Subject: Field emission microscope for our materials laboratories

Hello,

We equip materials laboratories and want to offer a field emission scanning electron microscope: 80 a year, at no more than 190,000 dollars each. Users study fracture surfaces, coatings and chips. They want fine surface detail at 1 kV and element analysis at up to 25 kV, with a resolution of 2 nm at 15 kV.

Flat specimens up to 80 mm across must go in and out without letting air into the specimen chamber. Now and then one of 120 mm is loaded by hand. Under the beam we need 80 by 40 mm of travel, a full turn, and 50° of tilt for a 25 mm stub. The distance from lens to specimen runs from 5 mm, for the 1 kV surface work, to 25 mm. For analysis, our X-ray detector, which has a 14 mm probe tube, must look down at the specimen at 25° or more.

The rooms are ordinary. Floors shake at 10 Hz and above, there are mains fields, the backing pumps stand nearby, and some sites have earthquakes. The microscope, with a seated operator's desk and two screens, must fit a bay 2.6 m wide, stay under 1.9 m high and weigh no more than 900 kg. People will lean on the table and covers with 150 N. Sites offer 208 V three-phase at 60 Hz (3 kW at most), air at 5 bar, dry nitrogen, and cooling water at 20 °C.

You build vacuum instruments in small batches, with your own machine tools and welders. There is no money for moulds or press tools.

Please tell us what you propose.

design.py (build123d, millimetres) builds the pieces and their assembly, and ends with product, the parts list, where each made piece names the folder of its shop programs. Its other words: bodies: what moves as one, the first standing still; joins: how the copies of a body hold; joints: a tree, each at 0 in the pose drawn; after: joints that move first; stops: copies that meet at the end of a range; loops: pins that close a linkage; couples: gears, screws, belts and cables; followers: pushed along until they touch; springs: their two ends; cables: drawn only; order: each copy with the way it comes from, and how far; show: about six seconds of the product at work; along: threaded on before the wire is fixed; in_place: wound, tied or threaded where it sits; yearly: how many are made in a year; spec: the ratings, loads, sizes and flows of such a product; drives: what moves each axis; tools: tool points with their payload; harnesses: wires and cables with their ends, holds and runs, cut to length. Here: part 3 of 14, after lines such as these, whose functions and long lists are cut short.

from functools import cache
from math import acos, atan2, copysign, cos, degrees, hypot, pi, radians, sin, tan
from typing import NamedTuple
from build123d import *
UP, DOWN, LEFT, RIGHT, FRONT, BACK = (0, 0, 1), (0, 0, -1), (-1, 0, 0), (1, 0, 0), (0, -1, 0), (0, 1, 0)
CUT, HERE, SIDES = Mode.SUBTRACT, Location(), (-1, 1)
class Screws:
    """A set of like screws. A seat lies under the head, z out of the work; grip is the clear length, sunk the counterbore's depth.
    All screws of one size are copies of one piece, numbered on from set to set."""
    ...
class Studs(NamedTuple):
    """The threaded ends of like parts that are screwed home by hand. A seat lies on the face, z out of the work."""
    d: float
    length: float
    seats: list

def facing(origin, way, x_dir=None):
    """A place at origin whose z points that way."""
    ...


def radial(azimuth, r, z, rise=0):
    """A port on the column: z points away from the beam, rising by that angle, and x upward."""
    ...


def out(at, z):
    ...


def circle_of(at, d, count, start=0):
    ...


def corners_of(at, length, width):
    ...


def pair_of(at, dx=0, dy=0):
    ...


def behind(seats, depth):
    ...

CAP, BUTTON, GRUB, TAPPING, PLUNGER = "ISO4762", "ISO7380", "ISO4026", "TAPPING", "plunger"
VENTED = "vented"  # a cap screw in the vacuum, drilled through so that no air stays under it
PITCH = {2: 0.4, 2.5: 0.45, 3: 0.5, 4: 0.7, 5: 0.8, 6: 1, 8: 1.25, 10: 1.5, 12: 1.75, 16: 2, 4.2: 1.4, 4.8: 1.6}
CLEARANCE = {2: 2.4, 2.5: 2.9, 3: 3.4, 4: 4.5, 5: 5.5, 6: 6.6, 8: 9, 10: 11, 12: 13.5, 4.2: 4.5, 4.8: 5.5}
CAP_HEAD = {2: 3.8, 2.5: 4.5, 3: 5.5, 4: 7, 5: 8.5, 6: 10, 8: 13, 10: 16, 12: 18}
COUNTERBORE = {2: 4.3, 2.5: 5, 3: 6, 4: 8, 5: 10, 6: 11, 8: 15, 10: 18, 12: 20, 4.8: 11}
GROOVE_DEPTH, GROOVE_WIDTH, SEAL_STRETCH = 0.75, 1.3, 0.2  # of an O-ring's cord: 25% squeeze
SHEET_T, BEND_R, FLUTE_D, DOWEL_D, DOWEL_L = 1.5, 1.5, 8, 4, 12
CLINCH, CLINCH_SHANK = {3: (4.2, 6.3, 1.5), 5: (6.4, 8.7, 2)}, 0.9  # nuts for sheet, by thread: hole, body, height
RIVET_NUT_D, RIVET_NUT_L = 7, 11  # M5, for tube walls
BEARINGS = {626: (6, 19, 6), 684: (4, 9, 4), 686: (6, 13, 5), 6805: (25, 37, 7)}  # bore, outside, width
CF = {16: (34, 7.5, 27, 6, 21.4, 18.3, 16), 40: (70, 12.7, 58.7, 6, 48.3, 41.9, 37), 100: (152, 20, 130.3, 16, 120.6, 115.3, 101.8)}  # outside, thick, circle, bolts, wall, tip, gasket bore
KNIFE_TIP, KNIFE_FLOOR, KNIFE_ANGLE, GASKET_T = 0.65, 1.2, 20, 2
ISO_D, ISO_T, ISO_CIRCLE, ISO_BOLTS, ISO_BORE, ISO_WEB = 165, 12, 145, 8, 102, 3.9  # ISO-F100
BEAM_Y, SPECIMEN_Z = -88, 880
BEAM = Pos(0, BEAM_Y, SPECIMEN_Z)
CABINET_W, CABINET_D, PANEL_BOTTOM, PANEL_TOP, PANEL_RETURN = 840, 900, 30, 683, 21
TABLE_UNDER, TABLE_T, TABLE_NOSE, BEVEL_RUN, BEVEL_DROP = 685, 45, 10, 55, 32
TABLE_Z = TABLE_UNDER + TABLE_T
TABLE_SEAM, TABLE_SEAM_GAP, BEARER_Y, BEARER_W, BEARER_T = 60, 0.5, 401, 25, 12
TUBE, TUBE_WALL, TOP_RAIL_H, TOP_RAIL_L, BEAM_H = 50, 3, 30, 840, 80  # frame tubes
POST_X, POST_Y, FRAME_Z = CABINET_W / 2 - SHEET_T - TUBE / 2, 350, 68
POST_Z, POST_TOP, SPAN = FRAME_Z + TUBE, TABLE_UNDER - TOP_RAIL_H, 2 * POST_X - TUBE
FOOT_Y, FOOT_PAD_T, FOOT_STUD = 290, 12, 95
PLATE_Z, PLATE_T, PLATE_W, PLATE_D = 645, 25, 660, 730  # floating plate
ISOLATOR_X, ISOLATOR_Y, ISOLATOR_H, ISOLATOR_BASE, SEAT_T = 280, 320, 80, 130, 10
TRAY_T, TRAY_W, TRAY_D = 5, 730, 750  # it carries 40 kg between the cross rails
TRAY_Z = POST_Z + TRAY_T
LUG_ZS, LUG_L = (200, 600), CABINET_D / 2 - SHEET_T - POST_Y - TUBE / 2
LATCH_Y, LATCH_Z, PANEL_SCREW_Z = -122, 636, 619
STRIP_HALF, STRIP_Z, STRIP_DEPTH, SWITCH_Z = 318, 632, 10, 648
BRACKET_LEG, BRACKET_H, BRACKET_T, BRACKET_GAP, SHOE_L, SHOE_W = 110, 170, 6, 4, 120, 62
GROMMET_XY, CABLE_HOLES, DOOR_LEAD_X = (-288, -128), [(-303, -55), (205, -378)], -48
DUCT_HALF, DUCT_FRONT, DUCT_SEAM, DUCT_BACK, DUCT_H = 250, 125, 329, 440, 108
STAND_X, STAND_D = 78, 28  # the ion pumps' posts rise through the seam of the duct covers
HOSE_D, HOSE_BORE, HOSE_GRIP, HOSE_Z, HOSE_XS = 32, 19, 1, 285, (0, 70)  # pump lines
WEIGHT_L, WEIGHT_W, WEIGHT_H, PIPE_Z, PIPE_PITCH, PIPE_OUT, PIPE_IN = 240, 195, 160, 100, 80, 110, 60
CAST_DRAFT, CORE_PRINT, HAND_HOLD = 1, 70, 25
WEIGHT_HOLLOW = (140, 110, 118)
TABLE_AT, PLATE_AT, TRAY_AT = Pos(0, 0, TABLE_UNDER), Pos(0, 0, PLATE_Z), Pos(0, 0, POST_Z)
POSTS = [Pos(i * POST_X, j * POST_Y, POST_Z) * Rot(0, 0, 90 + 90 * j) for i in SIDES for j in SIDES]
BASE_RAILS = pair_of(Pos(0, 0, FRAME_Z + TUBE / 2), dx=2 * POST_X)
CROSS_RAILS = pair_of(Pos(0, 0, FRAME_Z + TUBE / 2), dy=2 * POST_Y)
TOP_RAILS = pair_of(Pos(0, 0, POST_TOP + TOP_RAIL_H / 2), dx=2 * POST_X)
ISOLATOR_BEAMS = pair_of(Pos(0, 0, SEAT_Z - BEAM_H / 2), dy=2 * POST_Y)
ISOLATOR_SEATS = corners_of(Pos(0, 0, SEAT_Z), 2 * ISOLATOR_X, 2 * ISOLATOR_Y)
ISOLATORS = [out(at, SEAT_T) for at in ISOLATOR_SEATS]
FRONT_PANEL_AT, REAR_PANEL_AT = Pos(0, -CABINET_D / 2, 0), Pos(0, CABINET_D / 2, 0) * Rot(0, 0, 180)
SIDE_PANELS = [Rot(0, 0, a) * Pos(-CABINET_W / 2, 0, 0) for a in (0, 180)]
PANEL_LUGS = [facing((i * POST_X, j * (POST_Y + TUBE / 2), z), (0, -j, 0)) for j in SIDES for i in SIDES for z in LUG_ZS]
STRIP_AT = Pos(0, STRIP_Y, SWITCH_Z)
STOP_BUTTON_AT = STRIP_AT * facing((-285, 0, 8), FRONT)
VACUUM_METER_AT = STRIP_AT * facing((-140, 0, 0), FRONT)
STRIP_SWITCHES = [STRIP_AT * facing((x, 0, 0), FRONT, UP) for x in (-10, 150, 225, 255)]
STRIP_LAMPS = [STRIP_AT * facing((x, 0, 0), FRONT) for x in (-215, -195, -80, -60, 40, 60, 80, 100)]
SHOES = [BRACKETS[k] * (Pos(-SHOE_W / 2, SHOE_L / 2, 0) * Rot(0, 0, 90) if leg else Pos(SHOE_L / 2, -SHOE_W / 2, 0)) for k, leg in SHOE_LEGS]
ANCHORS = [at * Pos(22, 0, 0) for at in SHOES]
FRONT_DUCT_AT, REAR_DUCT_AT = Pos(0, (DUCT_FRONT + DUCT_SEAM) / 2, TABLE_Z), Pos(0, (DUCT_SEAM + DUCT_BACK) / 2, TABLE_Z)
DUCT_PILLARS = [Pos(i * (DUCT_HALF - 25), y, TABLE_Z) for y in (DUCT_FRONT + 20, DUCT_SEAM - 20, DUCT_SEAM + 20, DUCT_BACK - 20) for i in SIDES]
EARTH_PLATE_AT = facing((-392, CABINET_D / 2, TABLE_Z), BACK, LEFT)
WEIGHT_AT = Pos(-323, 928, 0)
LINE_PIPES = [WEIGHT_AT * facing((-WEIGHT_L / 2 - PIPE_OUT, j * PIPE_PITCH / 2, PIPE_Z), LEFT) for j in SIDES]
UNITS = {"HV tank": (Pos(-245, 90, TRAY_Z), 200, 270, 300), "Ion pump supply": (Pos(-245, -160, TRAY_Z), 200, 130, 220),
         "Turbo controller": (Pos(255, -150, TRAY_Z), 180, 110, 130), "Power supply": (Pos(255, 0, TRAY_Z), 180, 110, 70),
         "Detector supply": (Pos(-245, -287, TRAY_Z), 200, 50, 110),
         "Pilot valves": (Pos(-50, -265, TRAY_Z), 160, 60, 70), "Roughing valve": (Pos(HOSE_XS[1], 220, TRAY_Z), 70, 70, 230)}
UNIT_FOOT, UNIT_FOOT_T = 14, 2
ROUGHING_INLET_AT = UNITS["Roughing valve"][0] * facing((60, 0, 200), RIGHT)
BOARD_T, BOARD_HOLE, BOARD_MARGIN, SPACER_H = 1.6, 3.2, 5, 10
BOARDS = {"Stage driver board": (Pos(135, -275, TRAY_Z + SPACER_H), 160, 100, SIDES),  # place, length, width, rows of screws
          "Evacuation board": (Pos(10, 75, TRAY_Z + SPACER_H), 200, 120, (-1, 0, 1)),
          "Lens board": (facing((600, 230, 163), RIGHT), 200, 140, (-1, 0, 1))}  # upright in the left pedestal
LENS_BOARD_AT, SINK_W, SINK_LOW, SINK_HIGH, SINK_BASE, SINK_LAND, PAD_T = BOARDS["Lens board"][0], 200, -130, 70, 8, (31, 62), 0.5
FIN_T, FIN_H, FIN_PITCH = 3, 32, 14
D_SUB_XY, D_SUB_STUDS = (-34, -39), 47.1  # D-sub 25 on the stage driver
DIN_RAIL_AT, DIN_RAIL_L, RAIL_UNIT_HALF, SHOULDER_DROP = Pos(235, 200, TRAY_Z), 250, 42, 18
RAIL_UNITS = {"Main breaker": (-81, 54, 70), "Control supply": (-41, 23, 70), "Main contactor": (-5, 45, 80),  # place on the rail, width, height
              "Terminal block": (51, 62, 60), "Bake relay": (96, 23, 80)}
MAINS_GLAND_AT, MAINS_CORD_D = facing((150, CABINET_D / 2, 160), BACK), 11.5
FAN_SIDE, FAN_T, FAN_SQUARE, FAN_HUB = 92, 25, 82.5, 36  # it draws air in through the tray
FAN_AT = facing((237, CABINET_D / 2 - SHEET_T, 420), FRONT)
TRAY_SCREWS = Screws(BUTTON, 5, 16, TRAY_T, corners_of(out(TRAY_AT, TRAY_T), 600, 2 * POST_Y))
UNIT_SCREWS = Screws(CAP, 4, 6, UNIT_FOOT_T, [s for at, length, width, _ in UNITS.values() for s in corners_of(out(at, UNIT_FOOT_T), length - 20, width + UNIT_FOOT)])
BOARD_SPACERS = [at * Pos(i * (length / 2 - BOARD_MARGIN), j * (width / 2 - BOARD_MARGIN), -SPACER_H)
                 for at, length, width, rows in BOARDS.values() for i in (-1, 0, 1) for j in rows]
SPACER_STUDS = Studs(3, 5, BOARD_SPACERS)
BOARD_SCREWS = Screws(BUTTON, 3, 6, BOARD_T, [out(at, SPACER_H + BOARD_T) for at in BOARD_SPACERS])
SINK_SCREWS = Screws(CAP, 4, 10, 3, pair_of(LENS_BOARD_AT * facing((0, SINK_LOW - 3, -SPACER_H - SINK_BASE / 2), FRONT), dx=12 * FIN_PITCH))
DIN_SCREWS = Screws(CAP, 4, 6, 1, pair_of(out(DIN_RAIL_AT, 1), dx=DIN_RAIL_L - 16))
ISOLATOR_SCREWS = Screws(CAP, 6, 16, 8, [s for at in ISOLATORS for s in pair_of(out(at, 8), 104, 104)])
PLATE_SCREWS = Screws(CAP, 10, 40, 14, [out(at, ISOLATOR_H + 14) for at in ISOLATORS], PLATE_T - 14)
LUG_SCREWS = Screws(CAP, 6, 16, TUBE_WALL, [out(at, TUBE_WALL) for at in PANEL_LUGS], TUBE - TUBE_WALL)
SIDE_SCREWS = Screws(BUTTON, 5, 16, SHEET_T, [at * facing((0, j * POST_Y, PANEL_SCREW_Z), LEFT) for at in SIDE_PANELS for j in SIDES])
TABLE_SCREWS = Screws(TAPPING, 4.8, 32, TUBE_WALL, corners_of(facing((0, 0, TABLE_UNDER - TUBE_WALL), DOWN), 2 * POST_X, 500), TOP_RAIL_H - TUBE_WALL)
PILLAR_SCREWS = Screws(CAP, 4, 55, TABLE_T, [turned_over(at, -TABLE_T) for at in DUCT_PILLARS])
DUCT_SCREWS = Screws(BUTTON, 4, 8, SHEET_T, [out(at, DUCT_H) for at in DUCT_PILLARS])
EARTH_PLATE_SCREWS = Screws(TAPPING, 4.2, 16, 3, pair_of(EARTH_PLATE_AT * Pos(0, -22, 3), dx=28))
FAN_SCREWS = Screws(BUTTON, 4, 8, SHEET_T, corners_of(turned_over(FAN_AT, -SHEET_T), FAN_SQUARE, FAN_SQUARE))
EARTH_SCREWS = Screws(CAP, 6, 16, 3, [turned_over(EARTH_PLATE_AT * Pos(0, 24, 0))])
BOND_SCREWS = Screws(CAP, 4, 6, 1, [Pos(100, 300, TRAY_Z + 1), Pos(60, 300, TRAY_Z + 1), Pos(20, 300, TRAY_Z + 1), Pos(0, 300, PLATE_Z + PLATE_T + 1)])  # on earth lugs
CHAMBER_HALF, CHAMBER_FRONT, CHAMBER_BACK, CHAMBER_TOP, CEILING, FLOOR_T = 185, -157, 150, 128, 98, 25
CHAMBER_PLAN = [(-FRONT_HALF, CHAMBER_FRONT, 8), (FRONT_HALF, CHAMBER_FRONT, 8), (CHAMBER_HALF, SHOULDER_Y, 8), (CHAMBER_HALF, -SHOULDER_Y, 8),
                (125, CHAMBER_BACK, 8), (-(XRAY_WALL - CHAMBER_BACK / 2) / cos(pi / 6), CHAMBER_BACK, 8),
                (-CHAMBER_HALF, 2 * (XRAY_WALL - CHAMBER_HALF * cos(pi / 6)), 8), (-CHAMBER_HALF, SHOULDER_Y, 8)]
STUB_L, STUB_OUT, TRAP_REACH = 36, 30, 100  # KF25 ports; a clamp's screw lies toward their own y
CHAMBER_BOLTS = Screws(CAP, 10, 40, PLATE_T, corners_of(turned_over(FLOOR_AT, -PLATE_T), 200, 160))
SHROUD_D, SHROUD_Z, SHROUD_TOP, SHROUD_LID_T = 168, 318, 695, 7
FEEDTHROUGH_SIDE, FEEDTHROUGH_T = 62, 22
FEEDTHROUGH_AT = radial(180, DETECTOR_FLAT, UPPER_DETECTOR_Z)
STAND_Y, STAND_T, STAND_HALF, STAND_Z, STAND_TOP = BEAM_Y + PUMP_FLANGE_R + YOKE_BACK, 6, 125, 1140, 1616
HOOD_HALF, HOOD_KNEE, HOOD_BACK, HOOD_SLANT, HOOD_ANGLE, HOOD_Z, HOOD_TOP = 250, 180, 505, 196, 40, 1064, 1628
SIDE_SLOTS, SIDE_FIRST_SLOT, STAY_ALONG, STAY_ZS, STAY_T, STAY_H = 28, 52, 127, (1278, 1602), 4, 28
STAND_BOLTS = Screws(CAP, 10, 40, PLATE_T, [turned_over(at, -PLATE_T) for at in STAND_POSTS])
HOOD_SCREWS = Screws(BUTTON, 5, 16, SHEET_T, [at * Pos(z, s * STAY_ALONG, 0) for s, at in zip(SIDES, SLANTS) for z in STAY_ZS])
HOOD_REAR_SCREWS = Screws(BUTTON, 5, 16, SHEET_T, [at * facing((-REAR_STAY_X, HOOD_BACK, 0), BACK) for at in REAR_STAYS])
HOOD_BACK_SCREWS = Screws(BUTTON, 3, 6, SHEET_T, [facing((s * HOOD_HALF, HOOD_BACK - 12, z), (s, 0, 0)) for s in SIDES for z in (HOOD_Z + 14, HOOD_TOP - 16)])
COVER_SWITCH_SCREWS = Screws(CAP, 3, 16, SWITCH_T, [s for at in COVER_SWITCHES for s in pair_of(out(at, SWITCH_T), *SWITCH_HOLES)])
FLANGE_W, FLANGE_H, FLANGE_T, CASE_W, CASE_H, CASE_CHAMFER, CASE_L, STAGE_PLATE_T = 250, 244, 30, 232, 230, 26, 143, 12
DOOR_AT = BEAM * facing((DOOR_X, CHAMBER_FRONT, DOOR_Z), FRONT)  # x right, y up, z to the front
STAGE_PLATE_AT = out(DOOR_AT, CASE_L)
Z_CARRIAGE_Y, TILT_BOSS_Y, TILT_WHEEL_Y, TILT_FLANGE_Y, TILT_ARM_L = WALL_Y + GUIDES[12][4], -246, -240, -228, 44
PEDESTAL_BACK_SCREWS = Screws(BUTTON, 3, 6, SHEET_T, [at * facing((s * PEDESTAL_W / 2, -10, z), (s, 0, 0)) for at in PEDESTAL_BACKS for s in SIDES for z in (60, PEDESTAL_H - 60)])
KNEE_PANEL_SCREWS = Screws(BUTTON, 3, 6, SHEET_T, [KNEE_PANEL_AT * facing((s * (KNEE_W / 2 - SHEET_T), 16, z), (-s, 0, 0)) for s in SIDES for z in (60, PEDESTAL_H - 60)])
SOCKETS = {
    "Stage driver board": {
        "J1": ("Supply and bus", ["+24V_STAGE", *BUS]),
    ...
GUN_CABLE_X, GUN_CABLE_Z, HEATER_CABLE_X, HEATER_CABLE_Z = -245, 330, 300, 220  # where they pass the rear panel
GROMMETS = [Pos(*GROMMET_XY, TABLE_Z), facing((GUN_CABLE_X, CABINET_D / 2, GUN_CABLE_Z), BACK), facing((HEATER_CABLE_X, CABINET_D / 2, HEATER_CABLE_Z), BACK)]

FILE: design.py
PREAMP_CABLE_WAY = [(-262, -95, 768), (-292, -72, 775), (*CABLE_HOLES[0], 730), (*CABLE_HOLES[0], 620), (-300, -250, 420)]
SCINTILLATOR_CABLE_WAY = [(-197, -100, 736), (-215, 0, 735), (-262, 70, 752), (-356, 92, 740), (-440, 95, 736), (-434, 160, 585), (-432, 215, 280),
                          (-432, 200, 120), (-440, 165, 4), (-505, 250, 4), (-490, 325, 4), (-440, 260, 10), (-340, 60, 8), (-115, -190, 8), (-115, -190, 300),
                          (-175, -287, 320)]
MULTIPLIER_LEAD_WAY = [(30, 38, 65), (5, 56, 42), (-35, 58, 55)]  # round the upper detector's tube
FILTER_CABLE_WAY = [(-122, -70, 1028), (-112, -30, 1014), (-85, 20, 1012), (-76, 70, 1000), (-74, 68, 930)]
ALIGNER_LEAD_WAY = [(8, 100, 1060), (-24, 45, 1085), (-42, 22, 1150), (-42, 22, 1350), (-12, 18, 1396)]
ALIGNER_PLUGS = [(54, -4), (-4, 6), (130, -4), (188, 6)]  # azimuth, and height above the coils
ALIGNER_NETS = {1: ("ALIGN_X_OUT", "ALIGN_X_LINK"), 2: ("ALIGN_Y_OUT", "ALIGN_Y_LINK"), 3: ("ALIGN_Y_LINK", "ALIGN_Y_BACK"), 4: ("ALIGN_X_LINK", "ALIGN_X_BACK")}
AIR_SUPPLY_WAY = [(-120, -200, 200), (-115, 200, 310), (-228, 400, GUN_CABLE_Z), (-232, 500, 320), (-320, 880, 315), (-520, 1030, 150), (-660, 1100, 40)]
NITROGEN_WAY = [(165, 175, 860), (160, 300, 842), (160, 440, 842), (160, 490, 700), (160, 620, 10)]
TIE_MOUNT_H = 5  # the cable lies along a mount's own x
CHAMBER_TIES, CHAMBER_TIE_Z = (-100, -88, 31, 44, 54, -48, 108), -50  # across its back
TIE_MOUNTS = [BEAM * facing((0, TILT_FLANGE_Y + 16, -5), BACK, UP), STAGE_PLATE_AT * Pos(60, -103, STAGE_PLATE_T),
              DOOR_AT * facing((70, CASE_H / 2, 38), BACK), PLATE_AT * facing((CABLE_HOLES[1][0], -PLATE_D / 2, 6), FRONT, UP),
              *[facing((x, 450, HOOD_TOP), UP, BACK) for x in (-90, -65)], *[facing((x, CABINET_D / 2, 590), BACK, DOWN) for x in (20, 110)],
              facing((-DUCT_HALF, 350, TABLE_Z + 30), LEFT, FRONT),
              *[facing((x, y, TRAY_Z), UP, along) for x, y, along in ((42, -190, FRONT), (42, -320, BACK), (100, -15, LEFT), (270, 320, FRONT))],
              ISOLATOR_BEAMS[0] * facing((42, -TUBE / 2, 0), FRONT, UP), PLATE_AT * facing((100, 130, 0), DOWN, BACK), PLATE_AT * facing((DOOR_LEAD_X, -PLATE_D / 2, 6), FRONT, UP),
              facing((190, CABINET_D / 2, 590), BACK, DOWN), *[BEAM * facing((x, CHAMBER_BACK, CHAMBER_TIE_Z), BACK, UP) for x in CHAMBER_TIES],
              *[facing((x, y, TRAY_Z), UP) for x, y in ((-300, -70), (300, -75))],
              ISOLATOR_BEAMS[1] * facing((42, -TUBE / 2, 0), FRONT, UP), *[facing((-20, STAND_Y + STAND_T, z), BACK, UP) for z in (1260, 1530)],
              BEAM * facing((-33, CHAMBER_BACK, CHAMBER_TIE_Z), BACK, UP), FEEDTHROUGH_AT * Pos(-24, 0, FEEDTHROUGH_T)]
TIE_STUDS = Studs(3, 4, TIE_MOUNTS)
# The nuts in thin sheet and tube, by the copy that holds them
SHEET_NUTS = {"Hood back-1": behind(HOOD_BACK_SCREWS.seats, 2 * SHEET_T), "Hood lid-1": behind(TIE_MOUNTS[4:6], SHEET_T),
              "Rear panel-1": behind([*TIE_MOUNTS[6:8], TIE_MOUNTS[16]], SHEET_T), "Rear duct cover-1": behind(TIE_MOUNTS[8:9], SHEET_T),
              "Pedestal side-1": behind(KNEE_PANEL_SCREWS.seats[:2], 2 * SHEET_T), "Pedestal-2": behind(KNEE_PANEL_SCREWS.seats[2:], 2 * SHEET_T),
              "Pedestal back-1": behind(PEDESTAL_BACK_SCREWS.seats[:4], 2 * SHEET_T), "Pedestal back-2": behind(PEDESTAL_BACK_SCREWS.seats[4:], 2 * SHEET_T)}
STAY_NUTS = behind(HOOD_SCREWS.seats + HOOD_REAR_SCREWS.seats, SHEET_T + STAY_T)
TRAY_NUTS, POST_NUTS = behind(TRAY_SCREWS.seats, TRAY_T), behind(SIDE_SCREWS.seats, SHEET_T)
# Each cover over mains wiring has a flush stud, and an earth lead from it to a screw of its own
STUD_D, STUD_L, STUD_Z, LUG_T = 4, 10, 200, 1
EARTH_STUDS = {**{f"Side panel-{k}": at * facing((0, 250, STUD_Z), RIGHT) for k, at in enumerate(SIDE_PANELS, 1)},
               "Front panel-1": facing((240, -CABINET_D / 2, STUD_Z), BACK), "Rear panel-1": facing((-100, CABINET_D / 2, STUD_Z), FRONT),
               "Hood lid-1": facing((25, 460, HOOD_TOP), DOWN), "Gun shroud-1": radial(48, SHROUD_D / 2 - SHEET_T, SHROUD_TOP - 45)}
STUD_NUTS = [out(at, SHEET_T + LUG_T) for at in EARTH_STUDS.values()]
COVER_BOND_SCREWS = Screws(CAP, 4, 6, LUG_T, [*[Pos(x, y, TRAY_Z + LUG_T) for x, y in ((-300, 290), (320, -270), (260, -300), (-130, 300))],
                                              facing((25, STAND_Y + STAND_T + LUG_T, 1550), BACK),
                                              *[BEAM * Rot(0, 0, a) * Pos(56, 0, SHROUD_TOP + LUG_T) for a in (38, 52)]])  # on the shroud's lid: to the shroud, and from the supply
CURRENT_LEAD_WAY = [(-192, -358, 800), (-180, -375, 765), (-140, -392, 745), (-120, -395, 734)]
CHAMBER_SIGNALS = {"J6": "gauge", "J8": "lock", "J9": "gate", "J11": "vent", "J23": "airlock gauge", "J24": "airlock door", "J25": "rod eye"}
COLUMN_PLUGS_AT, COLUMN_PLUG_PITCH = Pos(20, 76, 985), 13
# Column cables: socket on the lens board, cores' section, amps, diameter, lengths at the board and under the plug, the lead's length and way
COLUMN_CABLES = {"objective": ("J2", 0.75, 3, 4, 130, 95, 150, [(0, 32, 1017), (14, 60, 1030)]),
                 "scan": ("J5", 0.14, 0.25, 3.4, 300, 95, 200, [(10, 28, 1030), (18, 68, 1042)]),
                 "condenser 2": ("J4", 0.5, 1.5, 3.6, 155, 100, 230, [(10, 25, 1105), (14, 50, 1062), (20, 88, 1048)]),
                 "stigmator": ("J6", 0.09, 0.06, 3.6, 235, 105, 325, [(10, 28, 1152), (20, 48, 1072), (20, 100, 1052)]),
                 "condenser 1": ("J3", 0.5, 1.5, 3.6, 140, 110, 430, [(12, 20, 1270), (34, 25, 1230), (28, 40, 1080), (24, 110, 1056)]),
                 "monitor": ("J7", 0.14, 0.1, 3, 335, 120, 580, [(104, -90, 1370), (70, -10, 1280), (42, 20, 1150), (34, 44, 1075), (26, 122, 1060)]),
                 "cooling": ("J9", 0.14, 0.02, 3, 205, 130, 150, [(16, 140, 1066)])}
TOUCH_PIN = len(SOCKETS["Stage driver board"]["J2"][1]) + 1  # of the stage socket
HEATER_CORES = ["L1", "L2", "PE"]  # each heater's sheath is earthed
FILTER_LEAD_WAY = [(90, 85, 173), (78, 97, 173), (50, 97, 170), (24, 99, 166), (17, 113, 158), (10, 120, 138), (4, 119, 133)]  # degrees from the feedthrough, radius, height
# Stage cables: length at the driver, load, cores' section, amps, diameter
STAGE_CABLES = {"J2": (185, "socket", 0.09, 0.4, 6), "J3": (160, "z", 0.14, 1.2, 4), "J4": (160, "tilt", 0.14, 1.2, 4), "J5": (170, "z home", 0.09, 0.01, 2.9),
                "J6": (200, "z limit", 0.09, 0.01, 2.9)}
# Behind the switch strip: each branch's place, and the length to each part on it
STRIP_BRANCHES = [(-170, {"stop": 150, "lamp 1": 85, "lamp 2": 75}), (-5, {"meter": 170, "lamp 3": 115, "lamp 4": 95, "switch 1": 60}),
                  (90, {"lamp 5": 90, "lamp 6": 75, "lamp 7": 70, "lamp 8": 70}), (150, {"switch 2": 60, "switch 3": 110, "switch 4": 140})]
MONITOR_CABLE_D = 4.5
# On the desk: branch, length, way
DESK_CABLES = {"Image monitor": ("pole 1", 680, [(770, 300, 905), (700, 250, 800), (660, 170, 810), (610, 60, 1000)]), "Analysis monitor": ("pole 2", 520, [(960, 320, 930), (1080, 210, 910), (1100, 110, 1030)]),
               "keyboard 1": ("left", 450, [(980, 290, 790), (945, 200, 872)]), "keyboard 2": ("right", 400, [(1510, 300, 752), (1540, 100, 770)]),
               "trackball": ("left", 665, [(780, 355, 752), (695, 250, 752)]), "knobs": ("left", 495, [(1045, 280, 752), (1040, 98, 768), (1040, 62, 751), (995, 0, 756)])}


# ---- Features that the pieces are built from; each works on the open BuildPart
def block(x0, x1, y0, y1, z0, z1, mode=Mode.ADD, at=HERE):
    with Locations(at * Pos((x0 + x1) / 2, (y0 + y1) / 2, (z0 + z1) / 2)):
        Box(abs(x1 - x0), abs(y1 - y0), abs(z1 - z0), mode=mode)


def boss(d, z0, z1, *places, mode=Mode.ADD):
    with Locations(*[out(at, (z0 + z1) / 2) for at in places or [HERE]]):
        Cylinder(d / 2, abs(z1 - z0), mode=mode)


def bore(d, z0, z1, *places):
    boss(d, z0, z1, *places, mode=CUT)


def outline(points, plane=Plane.XY):
    """A sketch through (u, v) or (u, v, corner radius)."""
    with BuildSketch(plane) as sketch:
        with BuildLine():
            Polyline(*[p[:2] for p in points], close=True)
        make_face()
        for r in sorted({p[2] for p in points if len(p) > 2}):
            fillet([v for v in sketch.vertices() if any(p[2:] == (r,) and hypot(v.X - p[0], v.Y - p[1]) < 1e-4 for p in points)], r)
    return sketch.sketch


def along_x(points, x0, x1, mode=Mode.ADD):
    extrude(outline(points, Plane.YZ.offset(x0)), x1 - x0, dir=RIGHT, mode=mode)


def along_y(points, y0, y1, mode=Mode.ADD):
    extrude(outline(points, Plane.XZ.offset(-y0)), y1 - y0, dir=BACK, mode=mode)


def along_z(points, z0, z1, mode=Mode.ADD):
    extrude(outline(points, Plane.XY.offset(z0)), z1 - z0, dir=UP, mode=mode)


def pad(length, width, r, z0, z1, *places, mode=Mode.ADD):
    """A rectangle with round corners, extruded; a slot where r is half its width."""
    with BuildSketch() as sketch:
        if 2 * r < min(length, width):
            RectangleRounded(length, width, r)
        else:
            SlotOverall(max(length, width), min(length, width), rotation=90 * (width > length))
    solid = Solid.extrude(sketch.face(), (0, 0, z1 - z0))
    with Locations(*[out(at, z0) for at in places or [HERE]]):
        add(solid, mode=mode)


def pocket(length, width, r, z0, z1, *places):
    pad(length, width, r, z0, z1, *places, mode=CUT)


def hexagon(flats, z0, z1, mode=Mode.ADD):
    r = flats / 2 / cos(pi / 6)
    along_z([(r * cos(k * pi / 3), r * sin(k * pi / 3)) for k in range(6)], z0, z1, mode)


def revolved(points, at=HERE, mode=Mode.ADD):
    """A profile of (radius, z) turned about z."""
    with Locations(at):
        add(Solid.revolve(outline(points, Plane.XZ).face(), 360, Axis.Z), mode=mode)


def stepped(z0, *steps, hole=0, edge=0, at=HERE):
    """A turned shape from z0 through steps of (diameter, up to z), with both ends chamfered by edge."""
    points, z = [], z0
    for d, to in steps:
        points, z = points + [(d / 2, z), (d / 2, to)], to
    if edge:
        (r0, _), (r1, _) = points[0], points[-1]
        points = [(r0 - edge, z0), (r0, z0 + edge), *points[1:-1], (r1, z - edge), (r1 - edge, z)]
    revolved([(hole / 2, z0), *points, (hole / 2, z)], at)


def folded(points, t=SHEET_T, r=BEND_R):
    """The section of a bent sheet: one face runs through the points, and the metal lies to the left of it."""
    ways = [(Vector(*b) - Vector(*a)).normalized() for a, b in zip(points, points[1:])]
    near, far = [], []
    for p, a, b in zip(points, [ways[0], *ways], [*ways, ways[-1]]):
        shift, turn = Vector(-a.Y - b.Y, a.X + b.X) * (t / (1 + a.dot(b))), a.cross(b).Z
        radii = ((), ()) if abs(turn) < 1e-9 else ((r + t,), (r,)) if turn > 0 else ((r,), (r + t,))
        near.append((*p, *radii[0]))
        far.append((p[0] + shift.X, p[1] + shift.Y, *radii[1]))
    return near + far[::-1]


def folded_box(length, width, height, ends=SIDES, t=SHEET_T, r=BEND_R):
    """A sheet box, open at z = 0: a top with both sides and the named ends folded down."""
    x, y, bend, gap = length / 2, width / 2, t + r, 0.2
    along_y(folded([(x, 0), (x, height), (-x, height), (-x, 0)], t, r), -y + bend * (-1 in ends), y - bend * (1 in ends))
    for s in SIDES:
        block(s * x, s * (x - t), -y, y, 0, height - bend)
    for s in ends:
        along_x(folded([(s * y, 0), (s * y, height), (0, height)][::s], t, r), -x + bend, x - bend)
        block(-x + t + gap, x - t - gap, s * y, s * (y - t), 0, height - bend)


def piped(points, d, hole, r):
    """A tube through the points, with bends of radius r."""
    with BuildLine() as way:
        FilletPolyline(*points, radius=r)
    with BuildSketch(Plane(points[0], z_dir=Vector(points[1]) - Vector(points[0]))) as section:
        Circle(d / 2)
        if hole:
            Circle(hole / 2, mode=CUT)
    sweep(section.sketch, way.wire())


def within(origin, places):
    """Places of the product, as the piece that stands at origin has them."""
    return [origin.inverse() * at for at in places]

def screw_holes(origin, *sets, only=slice(None)):
    """Counterbore, clearance hole and tapped hole of each screw, as far as they lie in the piece that stands at origin."""
    for s in sets:
        core, deep = (round(0.75 * s.d, 1) if s.kind == TAPPING else s.d) / 2, s.length + (3 * PITCH[s.d] + 0.25 if s.grip else 0.5)
        points = [(0, -deep), (core, -deep)]
        if s.kind in (GRUB, PLUNGER):
            points += [(core, s.sunk + 1), (0, s.sunk + 1)]
        else:
            points += [(core, -s.grip), (CLEARANCE[s.d] / 2, -s.grip)]
            points += [(CLEARANCE[s.d] / 2, 0), (COUNTERBORE[s.d] / 2, 0), (COUNTERBORE[s.d] / 2, s.sunk + 1)] if s.sunk else [(CLEARANCE[s.d] / 2, 1)]
            points += [(0, s.sunk + 1)]
        with Locations(*within(origin, s.seats[only])):
            add(Solid.revolve(outline(points, Plane.XZ).face(), 360, Axis.Z), mode=CUT)


def clinch_holes(origin, sheet):
    """For that copy's nuts and earth stud."""
    if sheet in SHEET_NUTS:
        bore(CLINCH[3][0], -SHEET_T, 0, *within(origin, SHEET_NUTS[sheet]))
    if sheet in EARTH_STUDS:
        bore(STUD_D, 0, SHEET_T, origin.inverse() * EARTH_STUDS[sheet])


def stud_holes(origin, *sets):
    for s in sets:
        bore(s.d, -s.length - 3.5 * PITCH[s.d], 1, *within(origin, s.seats))


def seal_groove(origin, seal):
    wide = GROOVE_WIDTH * seal.cord
    with BuildSketch() as ring:
        if isinstance(seal.bore, tuple):
            length, width, r = seal.bore
            RectangleRounded(length + 2 * wide, width + 2 * wide, r + wide)
            RectangleRounded(length, width, r, mode=CUT)
        else:
            Circle(seal.bore / 2 + wide)
            Circle(seal.bore / 2, mode=CUT)
    with Locations(*within(origin, seal.seats)):
        add(Solid.extrude(ring.face(), (0, 0, -GROOVE_DEPTH * seal.cord)), mode=CUT)


def shaft_groove(d, cord, z, at=HERE):
    """The groove of an O-ring that seals on a shaft."""
    bore(d + 1.6 * cord, z - GROOVE_WIDTH * cord / 2, z + GROOVE_WIDTH * cord / 2, at)


def knife_edge(size, at=HERE):
    """The recess and knife edge of a CF flange whose face lies at z = 0."""
    wall, tip = CF[size][4] / 2, CF[size][5] / 2
    revolved([(0, 0), (0, -KNIFE_FLOOR), (tip - 0.1, -KNIFE_FLOOR), (tip, -KNIFE_TIP), (wall, -KNIFE_TIP - (wall - tip) * tan(radians(KNIFE_ANGLE))), (wall, 0)], at, CUT)


def flutes(d, z0, z1, count):
    """The grip of a knob."""
    bore(FLUTE_D, z0, z1, *circle_of(HERE, d + FLUTE_D - 1, count, 180 / count))


# ---- Standard parts
@cache
def make_screw(kind, d, length):
    tip = min(0.12 * d, 0.6)
    shank = [(0, -length), (d / 2 - tip, -length), (d / 2, tip - length), (d / 2, 0)]
    with BuildPart() as screw:
        if kind in (CAP, VENTED):
            r = CAP_HEAD[d] / 2
            revolved([*shank, (r, 0), (r, 0.9 * d), (r - 0.08 * d, d), (0, d)])
            hexagon(0.8 * d, 0.45 * d, d, CUT)
        elif kind == BUTTON:
            revolved([*shank, (0.95 * d, 0), (0.95 * d, 0.08 * d), (0.86 * d, 0.22 * d), (0.39 * d, 0.55 * d), (0, 0.55 * d)])
            hexagon(0.6 * d, 0.22 * d, d, CUT)
        elif kind == TAPPING:
            revolved([(0, -length), (0.1 * d, -length), (d / 2, 0.8 * d - length), (d / 2, 0), (0.95 * d, 0), (0.95 * d, 0.48 * d), (0.63 * d, 0.83 * d), (0, 0.83 * d)])
            hexagon(0.5 * d, 0.38 * d, d, CUT)
        else:
            revolved([*shank, (0, 0)])
            hexagon(d / 2, -min(d / 2, length / 2), 0, CUT)
        if kind == VENTED:
            bore(d / 4, -length, d)
    return screw.part


@cache
def make_clinch_nut(d):
    hole, body, height = CLINCH[d]
    with BuildPart() as nut:
        stepped(-CLINCH_SHANK, (hole, 0), (body, height), hole=d)
    return nut.part


@cache
def make_rivet_nut():
    with BuildPart() as nut:
        stepped(0, (RIVET_NUT_D, RIVET_NUT_L), hole=SIDE_SCREWS.d)
    return nut.part


@cache
def make_earth_stud():
    with BuildPart() as stud:
        boss(STUD_D, 0, STUD_L)
        chamfer(stud.edges().group_by(Axis.Z)[-1], 0.45)
    return stud.part


@cache
def make_nut(d, flats, height):
    with BuildPart() as nut:
        hexagon(flats, 0, height)
        bore(d, 0, height)
    return nut.part


@cache
def make_ring(d, hole, length):
    """A washer, a pin, a disc or a plain sleeve."""
    with BuildPart() as ring:
        stepped(0, (d, length), hole=hole)
    return ring.part


@cache
def make_o_ring(inside, cord):
    with BuildPart() as ring:
        if isinstance(inside, tuple):
            length, width, r = inside
            with BuildSketch(mode=Mode.PRIVATE) as way:
                RectangleRounded(length + cord, width + cord, r + cord / 2)
            with BuildSketch(Plane.XZ), Locations(((length + cord) / 2, 0)):
                Circle(cord / 2)
            sweep(path=way.wire())
        else:
            Torus((inside + cord) / 2, cord / 2)
    return ring.part


@cache
def make_copper_gasket(size):
    """As the knife edges leave it."""
    wall, tip, hole = (v / 2 for v in CF[size][4:])
    half = GASKET_T / 2
    side = [(hole, half), (tip - 0.1, half), (tip, KNIFE_TIP), (tip + (half - KNIFE_TIP) / tan(radians(KNIFE_ANGLE)), half), (wall - 0.075, half)]
    with BuildPart() as gasket:
        revolved(side + [(r, -z) for r, z in side[::-1]])
    return gasket.part


@cache
def make_inner_ring(number):
    """With the row of balls, which runs in the outer ring's groove."""
    d, outside, width = BEARINGS[number]
    land = d + 0.32 * (outside - d)
    with BuildPart() as ring:
        stepped(0, (land, 0.3 * width), (d + 0.7 * (outside - d), 0.7 * width), (land, width), hole=d)
    return ring.part


@cache
def make_outer_ring(number):
    d, outside, width = BEARINGS[number]
    with BuildPart() as ring:
        stepped(0, (outside, width), hole=d + 0.32 * (outside - d) + 0.1)
        bore(outside - 0.3 * (outside - d), 0, 0.3, HERE, Pos(0, 0, width - 0.3))
        bore(d + 0.7 * (outside - d) + 0.1, 0.3 * width - 0.01, 0.7 * width + 0.01)
    return ring.part


@cache
def make_board_spacer():
    with BuildPart() as spacer:
        hexagon(5, 0, SPACER_H)
        boss(SPACER_STUDS.d, -SPACER_STUDS.length, 0)
        screw_holes(BOARD_SPACERS[0], BOARD_SCREWS)
    return spacer.part


# ---- Cabinet
def box_tube(width, height, length, at):
    pad(width, height, 2 * TUBE_WALL, -length / 2, length / 2, at)
    pocket(width - 2 * TUBE_WALL, height - 2 * TUBE_WALL, TUBE_WALL, -length / 2, length / 2, at)


@cache
def make_base_rail():
    with BuildPart() as rail:
        box_tube(TUBE, TUBE, 2 * POST_Y + TUBE, facing((0, 0, 0), BACK))
        bore(18, -TUBE / 2, 0, *pair_of(HERE, dy=2 * FOOT_Y))
        screw_holes(BASE_RAILS[0], COVER_SWITCH_SCREWS)
    return rail.part


@cache
def make_cross_rail():
    with BuildPart() as rail:
        box_tube(TUBE, TUBE, SPAN, facing((0, 0, 0), RIGHT))
        bore(RIVET_NUT_D, 0, TUBE_WALL, *within(CROSS_RAILS[0], TRAY_NUTS))
    return rail.part


@cache
def make_frame_post():
    length = POST_TOP - POST_Z
    with BuildPart() as post:
        box_tube(TUBE, TUBE, length, Pos(0, 0, length / 2))
        screw_holes(POSTS[0], LUG_SCREWS)
        bore(RIVET_NUT_D, 0, TUBE_WALL, *within(POSTS[0], POST_NUTS), *within(POSTS[2], POST_NUTS))
    return post.part


@cache
def make_isolator_beam():
    with BuildPart() as beam:
        box_tube(TUBE, BEAM_H, SPAN, facing((0, 0, 0), RIGHT))
        bore(6, -BEAM_H / 2, 0)  # vent for welding
        stud_holes(ISOLATOR_BEAMS[0], TIE_STUDS)
    return beam.part


@cache
def make_top_rail():
    with BuildPart() as rail:
        box_tube(TUBE, TOP_RAIL_H, TOP_RAIL_L, facing((0, 0, 0), BACK))
        screw_holes(TOP_RAILS[0], TABLE_SCREWS)
    return rail.part


@cache
def make_isolator_seat():
    with BuildPart() as seat:
        pad(ISOLATOR_BASE, ISOLATOR_BASE, 8, 0, SEAT_T)
        screw_holes(ISOLATOR_SEATS[0], ISOLATOR_SCREWS)
    return seat.part


@cache
def make_foot_pad():
    with BuildPart() as plate:
        pad(38, 80, 4, 0, FOOT_PAD_T)
        bore(16, 0, FOOT_PAD_T)
    return plate.part


@cache
def make_levelling_foot():
    with BuildPart() as foot:
        revolved([(0, 0), (25, 0), (25, 8), (12, 16), (8, 16), (8, FOOT_STUD), (0, FOOT_STUD)])
        hexagon(19, 16, 26)
    return foot.part


@cache
def make_air_isolator():
    with BuildPart() as isolator:
        pad(ISOLATOR_BASE, ISOLATOR_BASE, 10, 0, ISOLATOR_SCREWS.grip)
        revolved([(0, 6), (56, 6), (56, 68, 10), (35, 68), (35, ISOLATOR_H), (0, ISOLATOR_H)])
        screw_holes(ISOLATORS[0], ISOLATOR_SCREWS, PLATE_SCREWS)
    return isolator.part


def make_floating_plate():
    with BuildPart() as plate:
        pad(PLATE_W, PLATE_D, 30, 0, PLATE_T)
        bore(ISO_D + 15, 0, PLATE_T, Pos(0, BEAM_Y, 0))
        pocket(80, 60, 10, 0, PLATE_T, Pos(80, BEAM_Y, 0))  # the roughing stub passes here
        pocket(220, 100, 20, 0, PLATE_T, Pos(0, 215, 0))  # way for cables and hoses
        pocket(160, 170, 20, 0, PLATE_T, Pos(-PLATE_W / 2, -100, 0))
        bore(16, 0, PLATE_T, *corners_of(HERE, PLATE_W - 80, 460))  # M16 for eye bolts
        screw_holes(PLATE_AT, PLATE_SCREWS, CHAMBER_BOLTS, STAND_BOLTS, BOND_SCREWS)
        stud_holes(PLATE_AT, TIE_STUDS)
    return plate.part


def make_equipment_tray():
    with BuildPart() as tray:
        pad(TRAY_W, TRAY_D, 6, 0, TRAY_T)
        pocket(8, 120, 4, 0, TRAY_T, *[Pos(20 * k, BEAM_Y, 0) for k in range(-4, 5)])  # cooling air for the turbo pump
        bore(30, 0, TRAY_T, Pos(-115, -190, 0))  # cables from the floor
        screw_holes(TRAY_AT, TRAY_SCREWS, UNIT_SCREWS, DIN_SCREWS, BOND_SCREWS, COVER_BOND_SCREWS)
        stud_holes(TRAY_AT, SPACER_STUDS, TIE_STUDS)
    return tray.part


def make_unit(name):
    at, length, width, height = UNITS[name]
    with BuildPart() as unit:
        pad(length, width + 2 * UNIT_FOOT, 3, 0, UNIT_FOOT_T)
        pad(length, width, 4, UNIT_FOOT_T, height)
        if name == "Roughing valve":
            stepped(0, (HOSE_BORE, 45), hole=15, at=facing((0, width / 2, HOSE_Z - TRAY_Z), BACK))
            kf25_end(25, at.inverse() * ROUGHING_INLET_AT)
        screw_holes(at, UNIT_SCREWS)
    return unit.part


def make_board(name):
    at, length, width, _ = BOARDS[name]
    with BuildPart() as board:
        pad(length, width, 2, 0, BOARD_T)
        bore(BOARD_HOLE, -BOARD_T, 0, *within(at, BOARD_SCREWS.seats))
        if name == "Stage driver board":
            bore(BOARD_HOLE, 0, BOARD_T, *pair_of(Pos(*D_SUB_XY), dx=D_SUB_STUDS))
    return board.part


def sink_section():
    """Across, and toward the board: a land under the lens transistors, and fins behind."""
    face, back, (left, right) = -SPACER_H, -SPACER_H - SINK_BASE, SINK_LAND
    fins = [(k * FIN_PITCH + s * FIN_T / 2, back - h) for k in range(7, -8, -1) for s, h in ((1, 0), (1, FIN_H), (-1, FIN_H), (-1, 0))]
    return [(-SINK_W / 2, back), (-SINK_W / 2, face), (left, face), (left, -PAD_T), (right, -PAD_T), (right, face), (SINK_W / 2, face), (SINK_W / 2, back), *fins]


def make_heat_sink():
    with BuildPart() as sink:
        along_y(sink_section(), SINK_LOW, SINK_HIGH)
        screw_holes(LENS_BOARD_AT, SINK_SCREWS)
        stud_holes(LENS_BOARD_AT, SPACER_STUDS)
    return sink.part


def make_thermal_pad():
    with BuildPart() as sheet:
        block(*SINK_LAND, 5 - SINK_HIGH, SINK_HIGH - 15, -PAD_T, 0)
    return sheet.part


def make_din_rail():
    """Top hat rail 35 x 7.5, EN 60715."""
    with BuildPart() as rail:
        along_x(folded([(-17.5, 6.5), (-13.5, 6.5), (-13.5, 0), (13.5, 0), (13.5, 6.5), (17.5, 6.5)], 1, 0.5), -DIN_RAIL_L / 2, DIN_RAIL_L / 2)
        screw_holes(DIN_RAIL_AT, DIN_SCREWS)
    return rail.part


def make_rail_unit(name):
    x, width, height = RAIL_UNITS[name]
    shoulder = height - SHOULDER_DROP
    side = [(17.6, 7.5), (17.6, 6.4), (16.9, 6.4), (17.6, 3), (RAIL_UNIT_HALF, 3), (RAIL_UNIT_HALF, shoulder), (22, shoulder), (22, height)]
    with BuildPart() as unit:
        along_x(side + [(-y, z) for y, z in side[::-1]], x - width / 2, x + width / 2)
    return unit.part


def end_panel():
    """A front or rear panel: it wraps both corners, and its lower edge is cut back between the feet."""
    x = CABINET_W / 2
    along_z(folded([(-x, PANEL_RETURN), (-x, 0), (x, 0), (x, PANEL_RETURN)]), PANEL_BOTTOM, PANEL_TOP)
    along_y([(-315, PANEL_BOTTOM), (-277, 68), (277, 68), (315, PANEL_BOTTOM)], 0, SHEET_T, CUT)


def make_front_panel():
    with BuildPart() as panel:
        end_panel()
        block(-STRIP_HALF, STRIP_HALF, 0, SHEET_T, STRIP_Z, PANEL_TOP, CUT)
        pocket(3, 44, 1.5, -SHEET_T, 0, facing((1.5 - STRIP_HALF, 0, STRIP_Z - 30), FRONT))
        clinch_holes(FRONT_PANEL_AT, "Front panel-1")
    return panel.part


def make_rear_panel():
    with BuildPart() as panel:
        end_panel()
        pocket(130, 50, 20, -SHEET_T, 0, facing((-sum(HOSE_XS) / 2, 0, HOSE_Z), FRONT))  # pump lines
        pocket(160, 100, 20, -SHEET_T, 0, facing((0, 0, PANEL_TOP), FRONT))  # cables
        bore(50, -SHEET_T, 0, *within(REAR_PANEL_AT, GROMMETS[1:]))
        bore(20.2, -SHEET_T, 0, REAR_PANEL_AT.inverse() * MAINS_GLAND_AT)
        screw_holes(REAR_PANEL_AT, FAN_SCREWS)
        clinch_holes(REAR_PANEL_AT, "Rear panel-1")
        pocket(6, 70, 3, -SHEET_T, 0, *[facing((i * (160 + 14 * k), 0, 420), FRONT) for i in SIDES for k in range(12)])
    return panel.part


def make_cabinet_fan():
    with BuildPart() as fan:
        pad(FAN_SIDE, FAN_SIDE, 5, 0, FAN_T)
        bore(FAN_SIDE - 3, 0, FAN_T)
        boss(FAN_HUB, 0, FAN_T - 2)
        for at in circle_of(HERE, FAN_HUB - 2, 4, 45):  # struts
            block(0, (FAN_SIDE - FAN_HUB) / 2 + 1, -2, 2, 0, 3, at=at)
        for at in circle_of(Pos(0, 0, 13), FAN_HUB - 6, 7):  # blades
            block(0, 27, -10, 10, -0.6, 0.6, at=at * Rot(45, 0, 0))
        screw_holes(FAN_AT, FAN_SCREWS)
    return fan.part


def make_mains_gland():
    with BuildPart() as gland:
        revolved([(0, -10), (10, -10), (10, 10), (12, 10), (12, 26, 5), (0, 26)])
        hexagon(24, 0, 5)
        hexagon(25, 10, 18)
        bore(MAINS_CORD_D, -10, 26)
    return gland.part


@cache
def make_side_panel():
    y, fold, bend = CABINET_D / 2 - PANEL_RETURN - 1, 15, SHEET_T + BEND_R
    with BuildPart() as panel:
        along_x([(bend - y, PANEL_BOTTOM), (-335, PANEL_BOTTOM), (-310, 52), (310, 52), (335, PANEL_BOTTOM), (y - bend, PANEL_BOTTOM),
                 (y - bend, PANEL_TOP), (bend - y, PANEL_TOP)], 0, SHEET_T)
        along_z(folded([(fold, y), (0, y), (0, -y), (fold, -y)]), PANEL_BOTTOM, PANEL_TOP)
        bore(20.2, -SHEET_T, 0, facing((0, LATCH_Y, LATCH_Z), LEFT))
        screw_holes(SIDE_PANELS[0], SIDE_SCREWS)
        clinch_holes(SIDE_PANELS[0], "Side panel-1")
    return panel.part


@cache
def make_panel_lug():
    with BuildPart() as lug:
        stepped(-LUG_L, (16, 0), edge=0.5)
        screw_holes(PANEL_LUGS[0], LUG_SCREWS)
    return lug.part


@cache
def make_panel_latch():
    with BuildPart() as latch:
        stepped(-20, (20, 0), (28, 2.5), edge=1)
        block(-1, 1, -8, 8, 0.5, 2.5, CUT)
    return latch.part


def make_switch_strip():
    y, x = SHEET_T - STRIP_DEPTH, STRIP_HALF
    with BuildPart() as strip:
        along_z(folded([(-x - 18, y), (-x, y), (-x, 0), (x, 0), (x, y), (x + 18, y)]), STRIP_Z - SWITCH_Z - 14, PANEL_TOP - SWITCH_Z)
        bore(22, -SHEET_T, 0, *within(STRIP_AT, [STOP_BUTTON_AT]))
        bore(6, -SHEET_T, 0, *within(STRIP_AT, STRIP_LAMPS))
        block(-34, 34, -11, 11, -SHEET_T, 0, CUT, STRIP_AT.inverse() * VACUUM_METER_AT)
        for at in within(STRIP_AT, STRIP_SWITCHES):
            block(-9.5, 9.5, -6.5, 6.5, -SHEET_T, 0, CUT, at)
    return strip.part


def make_stop_button():
    with BuildPart() as button:
        stepped(-40, (22, 0), (30, 14), (16, 20))
        revolved([(0, 20), (19, 20), (19, 32, 5), (10, 32), (9, 31), (0, 31)])
    return button.part


def catches(half, width):
    """Two sprung barbs that snap behind the panel."""
    for s in SIDES:
        along_y([(s * half, -SHEET_T), (s * (half + 0.6), -SHEET_T), (s * half, -8)], -width / 2, width / 2)


def make_vacuum_meter():
    with BuildPart() as meter:
        block(-34, 34, -11, 11, -35, 0)
        catches(34, 10)
        pad(72, 26, 2, 0, 3)
        pocket(60, 16, 1, 2.5, 3)
    return meter.part


@cache
def make_strip_switch():
    with BuildPart() as switch:
        block(-9.5, 9.5, -6.5, 6.5, -17, 0)
        catches(9.5, 6)
        pad(24, 18, 1, 0, 2)
        along_y([(-8, 2), (8, 2), (8, 6), (0, 3.5), (-8, 3)], -6, 6)
    return switch.part


@cache
def make_strip_lamp():
    with BuildPart() as lamp:
        stepped(-14, (6, 0), (8, 1.5), (5, 4), edge=1)
        catches(2.8, 2)
    return lamp.part


def bevelled_top(x0, x1, y0, y1):
    along_x([(y0, 0, 4), (y1, 0), (y1, TABLE_T, 4), (y0 + BEVEL_RUN, TABLE_T, 40), (y0, TABLE_T - BEVEL_DROP, 4)], x0, x1)


def table_half(x0, x1):
    bevelled_top(x0, x1, -CABINET_D / 2 - TABLE_NOSE, CABINET_D / 2)
    with BuildSketch(Pos(0, BEAM_Y, 0)) as opening:
        add(outline(CHAMBER_PLAN))
        offset(amount=5)  # the chamber floats in its opening
    extrude(opening.sketch, TABLE_T, dir=UP, mode=CUT)
    pocket(220, 200, 20, 0, TABLE_T, Pos(0, DUCT_SEAM - 70, 0))  # under the duct covers
    pocket(24, 30, 8, 0, TABLE_T, Pos(DOOR_LEAD_X, BEAM_Y + CHAMBER_FRONT))  # for the door switch's lead
    bore(50, 0, TABLE_T, Pos(*GROMMET_XY))
    bore(22, 0, TABLE_T, *[Pos(*xy) for xy in CABLE_HOLES])
    screw_holes(TABLE_AT, TABLE_SCREWS, PILLAR_SCREWS, EARTH_PLATE_SCREWS)


def make_table_top():
    with BuildPart() as top:
        table_half(-CABINET_W / 2, TABLE_SEAM)
    return top.part


def make_right_table_top():
    with BuildPart() as top:
        table_half(TABLE_SEAM + TABLE_SEAM_GAP, CABINET_W / 2)
    return top.part


@cache
def make_table_bearer():
    with BuildPart() as bearer:
        Box(SPAN, BEARER_W, BEARER_T)
    return bearer.part


def make_grommet():
    with BuildPart() as grommet:
        revolved([(21, -20), (24.5, -20), (25.4, -17), (25.4, 0), (35, 0), (35, 5, 3), (21, 5, 3)])
    return grommet.part


@cache
def make_duct_pillar():
    with BuildPart() as pillar:
        stepped(0, (12, DUCT_H - SHEET_T), edge=0.5)
        screw_holes(DUCT_PILLARS[0], PILLAR_SCREWS, DUCT_SCREWS)
    return pillar.part


def duct_cover(at, depth, end):
    folded_box(2 * DUCT_HALF, depth - 1, DUCT_H, ends=(end,))
    bore(STAND_D + 12, DUCT_H - SHEET_T, DUCT_H, *pair_of(Pos(0, -end * depth / 2, 0), dx=2 * STAND_X))
    pocket(160, 80, 15, -SHEET_T, 0, facing((0, end * (depth - 1) / 2, 0), (0, end, 0)))  # cables pass under the end
    screw_holes(at, DUCT_SCREWS)


def make_front_duct_cover():
    with BuildPart() as cover:
        duct_cover(FRONT_DUCT_AT, DUCT_SEAM - DUCT_FRONT, -1)
    return cover.part


def make_rear_duct_cover():
    with BuildPart() as cover:
        duct_cover(REAR_DUCT_AT, DUCT_BACK - DUCT_SEAM, 1)
        clinch_holes(REAR_DUCT_AT, "Rear duct cover-1")
    return cover.part


def make_earth_plate():
    with BuildPart() as plate:
        along_x(folded([(-40, 0), (66, 0), (66, 18)], 3, 3), -26, 26)
        screw_holes(EARTH_PLATE_AT, EARTH_PLATE_SCREWS, EARTH_SCREWS)
    return plate.part


@cache
def make_floor_bracket():
    with BuildPart() as bracket:
        along_z(folded([(0, BRACKET_LEG), (0, 0), (BRACKET_LEG, 0)], BRACKET_T, 7.5), 0, BRACKET_H)
    return bracket.part


@cache
def make_bracket_shoe():
    with BuildPart() as shoe:
        pad(SHOE_L, SHOE_W, 2, 0, BRACKET_T)
        bore(11, 0, BRACKET_T, *within(SHOES[0], ANCHORS[:1]))
    return shoe.part


@cache
def make_floor_anchor():
    """What stands above the floor."""
    with BuildPart() as anchor:
        stepped(0, (10, BRACKET_T), (26, BRACKET_T + 2))
        hexagon(17, BRACKET_T + 2, BRACKET_T + 9)
    return anchor.part


def make_weight_pattern():
    """Parted in its middle, with a hand hold in each side; the print of its core lies under z = 0."""
    with BuildPart() as pattern:
        with BuildSketch(Plane.XZ), Locations((0, (WEIGHT_H - CORE_PRINT) / 2)):
            RectangleRounded(WEIGHT_L, WEIGHT_H + CORE_PRINT, 6)
        extrude(amount=WEIGHT_W / 2, both=True, taper=CAST_DRAFT)
        for j in SIDES:
            with BuildSketch(facing((0, j * WEIGHT_W / 2, 60), (0, -j, 0))):
                RectangleRounded(130, 36, 12)
            extrude(amount=HAND_HOLD, taper=5, mode=CUT)
        fillet(pattern.faces().filter_by(Plane.XZ).edges(), 4)
    return pattern.part


def make_weight_hollow():
    with BuildPart() as hollow:
        Box(*WEIGHT_HOLLOW, align=(Align.CENTER, Align.CENTER, Align.MIN))
        fillet([edge for edge in hollow.edges() if edge.center().Z > 1], 5)
    return hollow.part


def make_line_weight():
    """It stops the backing pumps' shaking before it reaches the column."""
    pattern, hollow = make_weight_pattern(), make_weight_hollow()
    with BuildPart() as weight:
        add(pattern)
        split(bisect_by=Plane.XY)
        add(hollow, mode=CUT)
        bore(HOSE_BORE + 0.2, -WEIGHT_L - PIPE_OUT, 0, *within(WEIGHT_AT, LINE_PIPES))
    return weight.part


def kf25_end(length, at=HERE):
    """A pipe that ends in a KF25 flange at z = 0."""
    r = HOSE_BORE / 2
    revolved([(r - 1.5, -length), (r, -length), (r, -3 - (20 - r) * tan(radians(15))), (20, -3), (20, 0), (13.1, 0), (13.1, -2.5), (r - 1.5, -2.5)], at)


@cache
def make_line_pipe():
    with BuildPart() as pipe:
        stepped(-PIPE_OUT - WEIGHT_L - PIPE_IN, (HOSE_BORE, -STUB_L), hole=HOSE_BORE - 3)
    return pipe.part


def make_backing_line():
    folds = [(10.5 + 3 * (k % 2), -24 - 3 * k) for k in range(57)]
    with BuildPart() as line:
        kf25_end(24)
        revolved([(9, -24), *folds, (9, folds[-1][1])])
    return line.part


@cache
def make_kf_ring():
    with BuildPart() as ring:
        stepped(-2, (26, 0), (38, ISO_WEB), (26, ISO_WEB + 2), hole=24)
    return ring.part


@cache
def make_kf_clamp(side):
    rise = 5 * tan(radians(15))
    with BuildPart() as clamp:
        revolved([(15, -7), (28, -7), (28, ISO_WEB + 7), (15, ISO_WEB + 7), (15, ISO_WEB + 3 + rise), (20, ISO_WEB + 3), (22, ISO_WEB + 3),
                  (22, -3), (20, -3), (15, -3 - rise)])
        block(-8, 8, 26, 42, -4, ISO_WEB + 4)
        boss(6, 8, 24, facing((0, 35, 2), LEFT))
        block(-32, -22, 22, 48, 0, ISO_WEB)  # wing nut
        block(0, -side * 40, -50, 50, -10, 20, CUT)
    return clamp.part

def make_pump_hose(line, start):
    x, y = HOSE_XS[line], LINE_PIPES[line].position.Y
    end = WEIGHT_AT.position.X + WEIGHT_L / 2 + PIPE_IN - 35
    with BuildPart() as hose:
        piped([(x, start, HOSE_Z), (x, 530, HOSE_Z), (x, 740, PIPE_Z), (x, y, PIPE_Z), (end, y, PIPE_Z)], HOSE_D, HOSE_BORE - HOSE_GRIP, 100)
    return hose.part
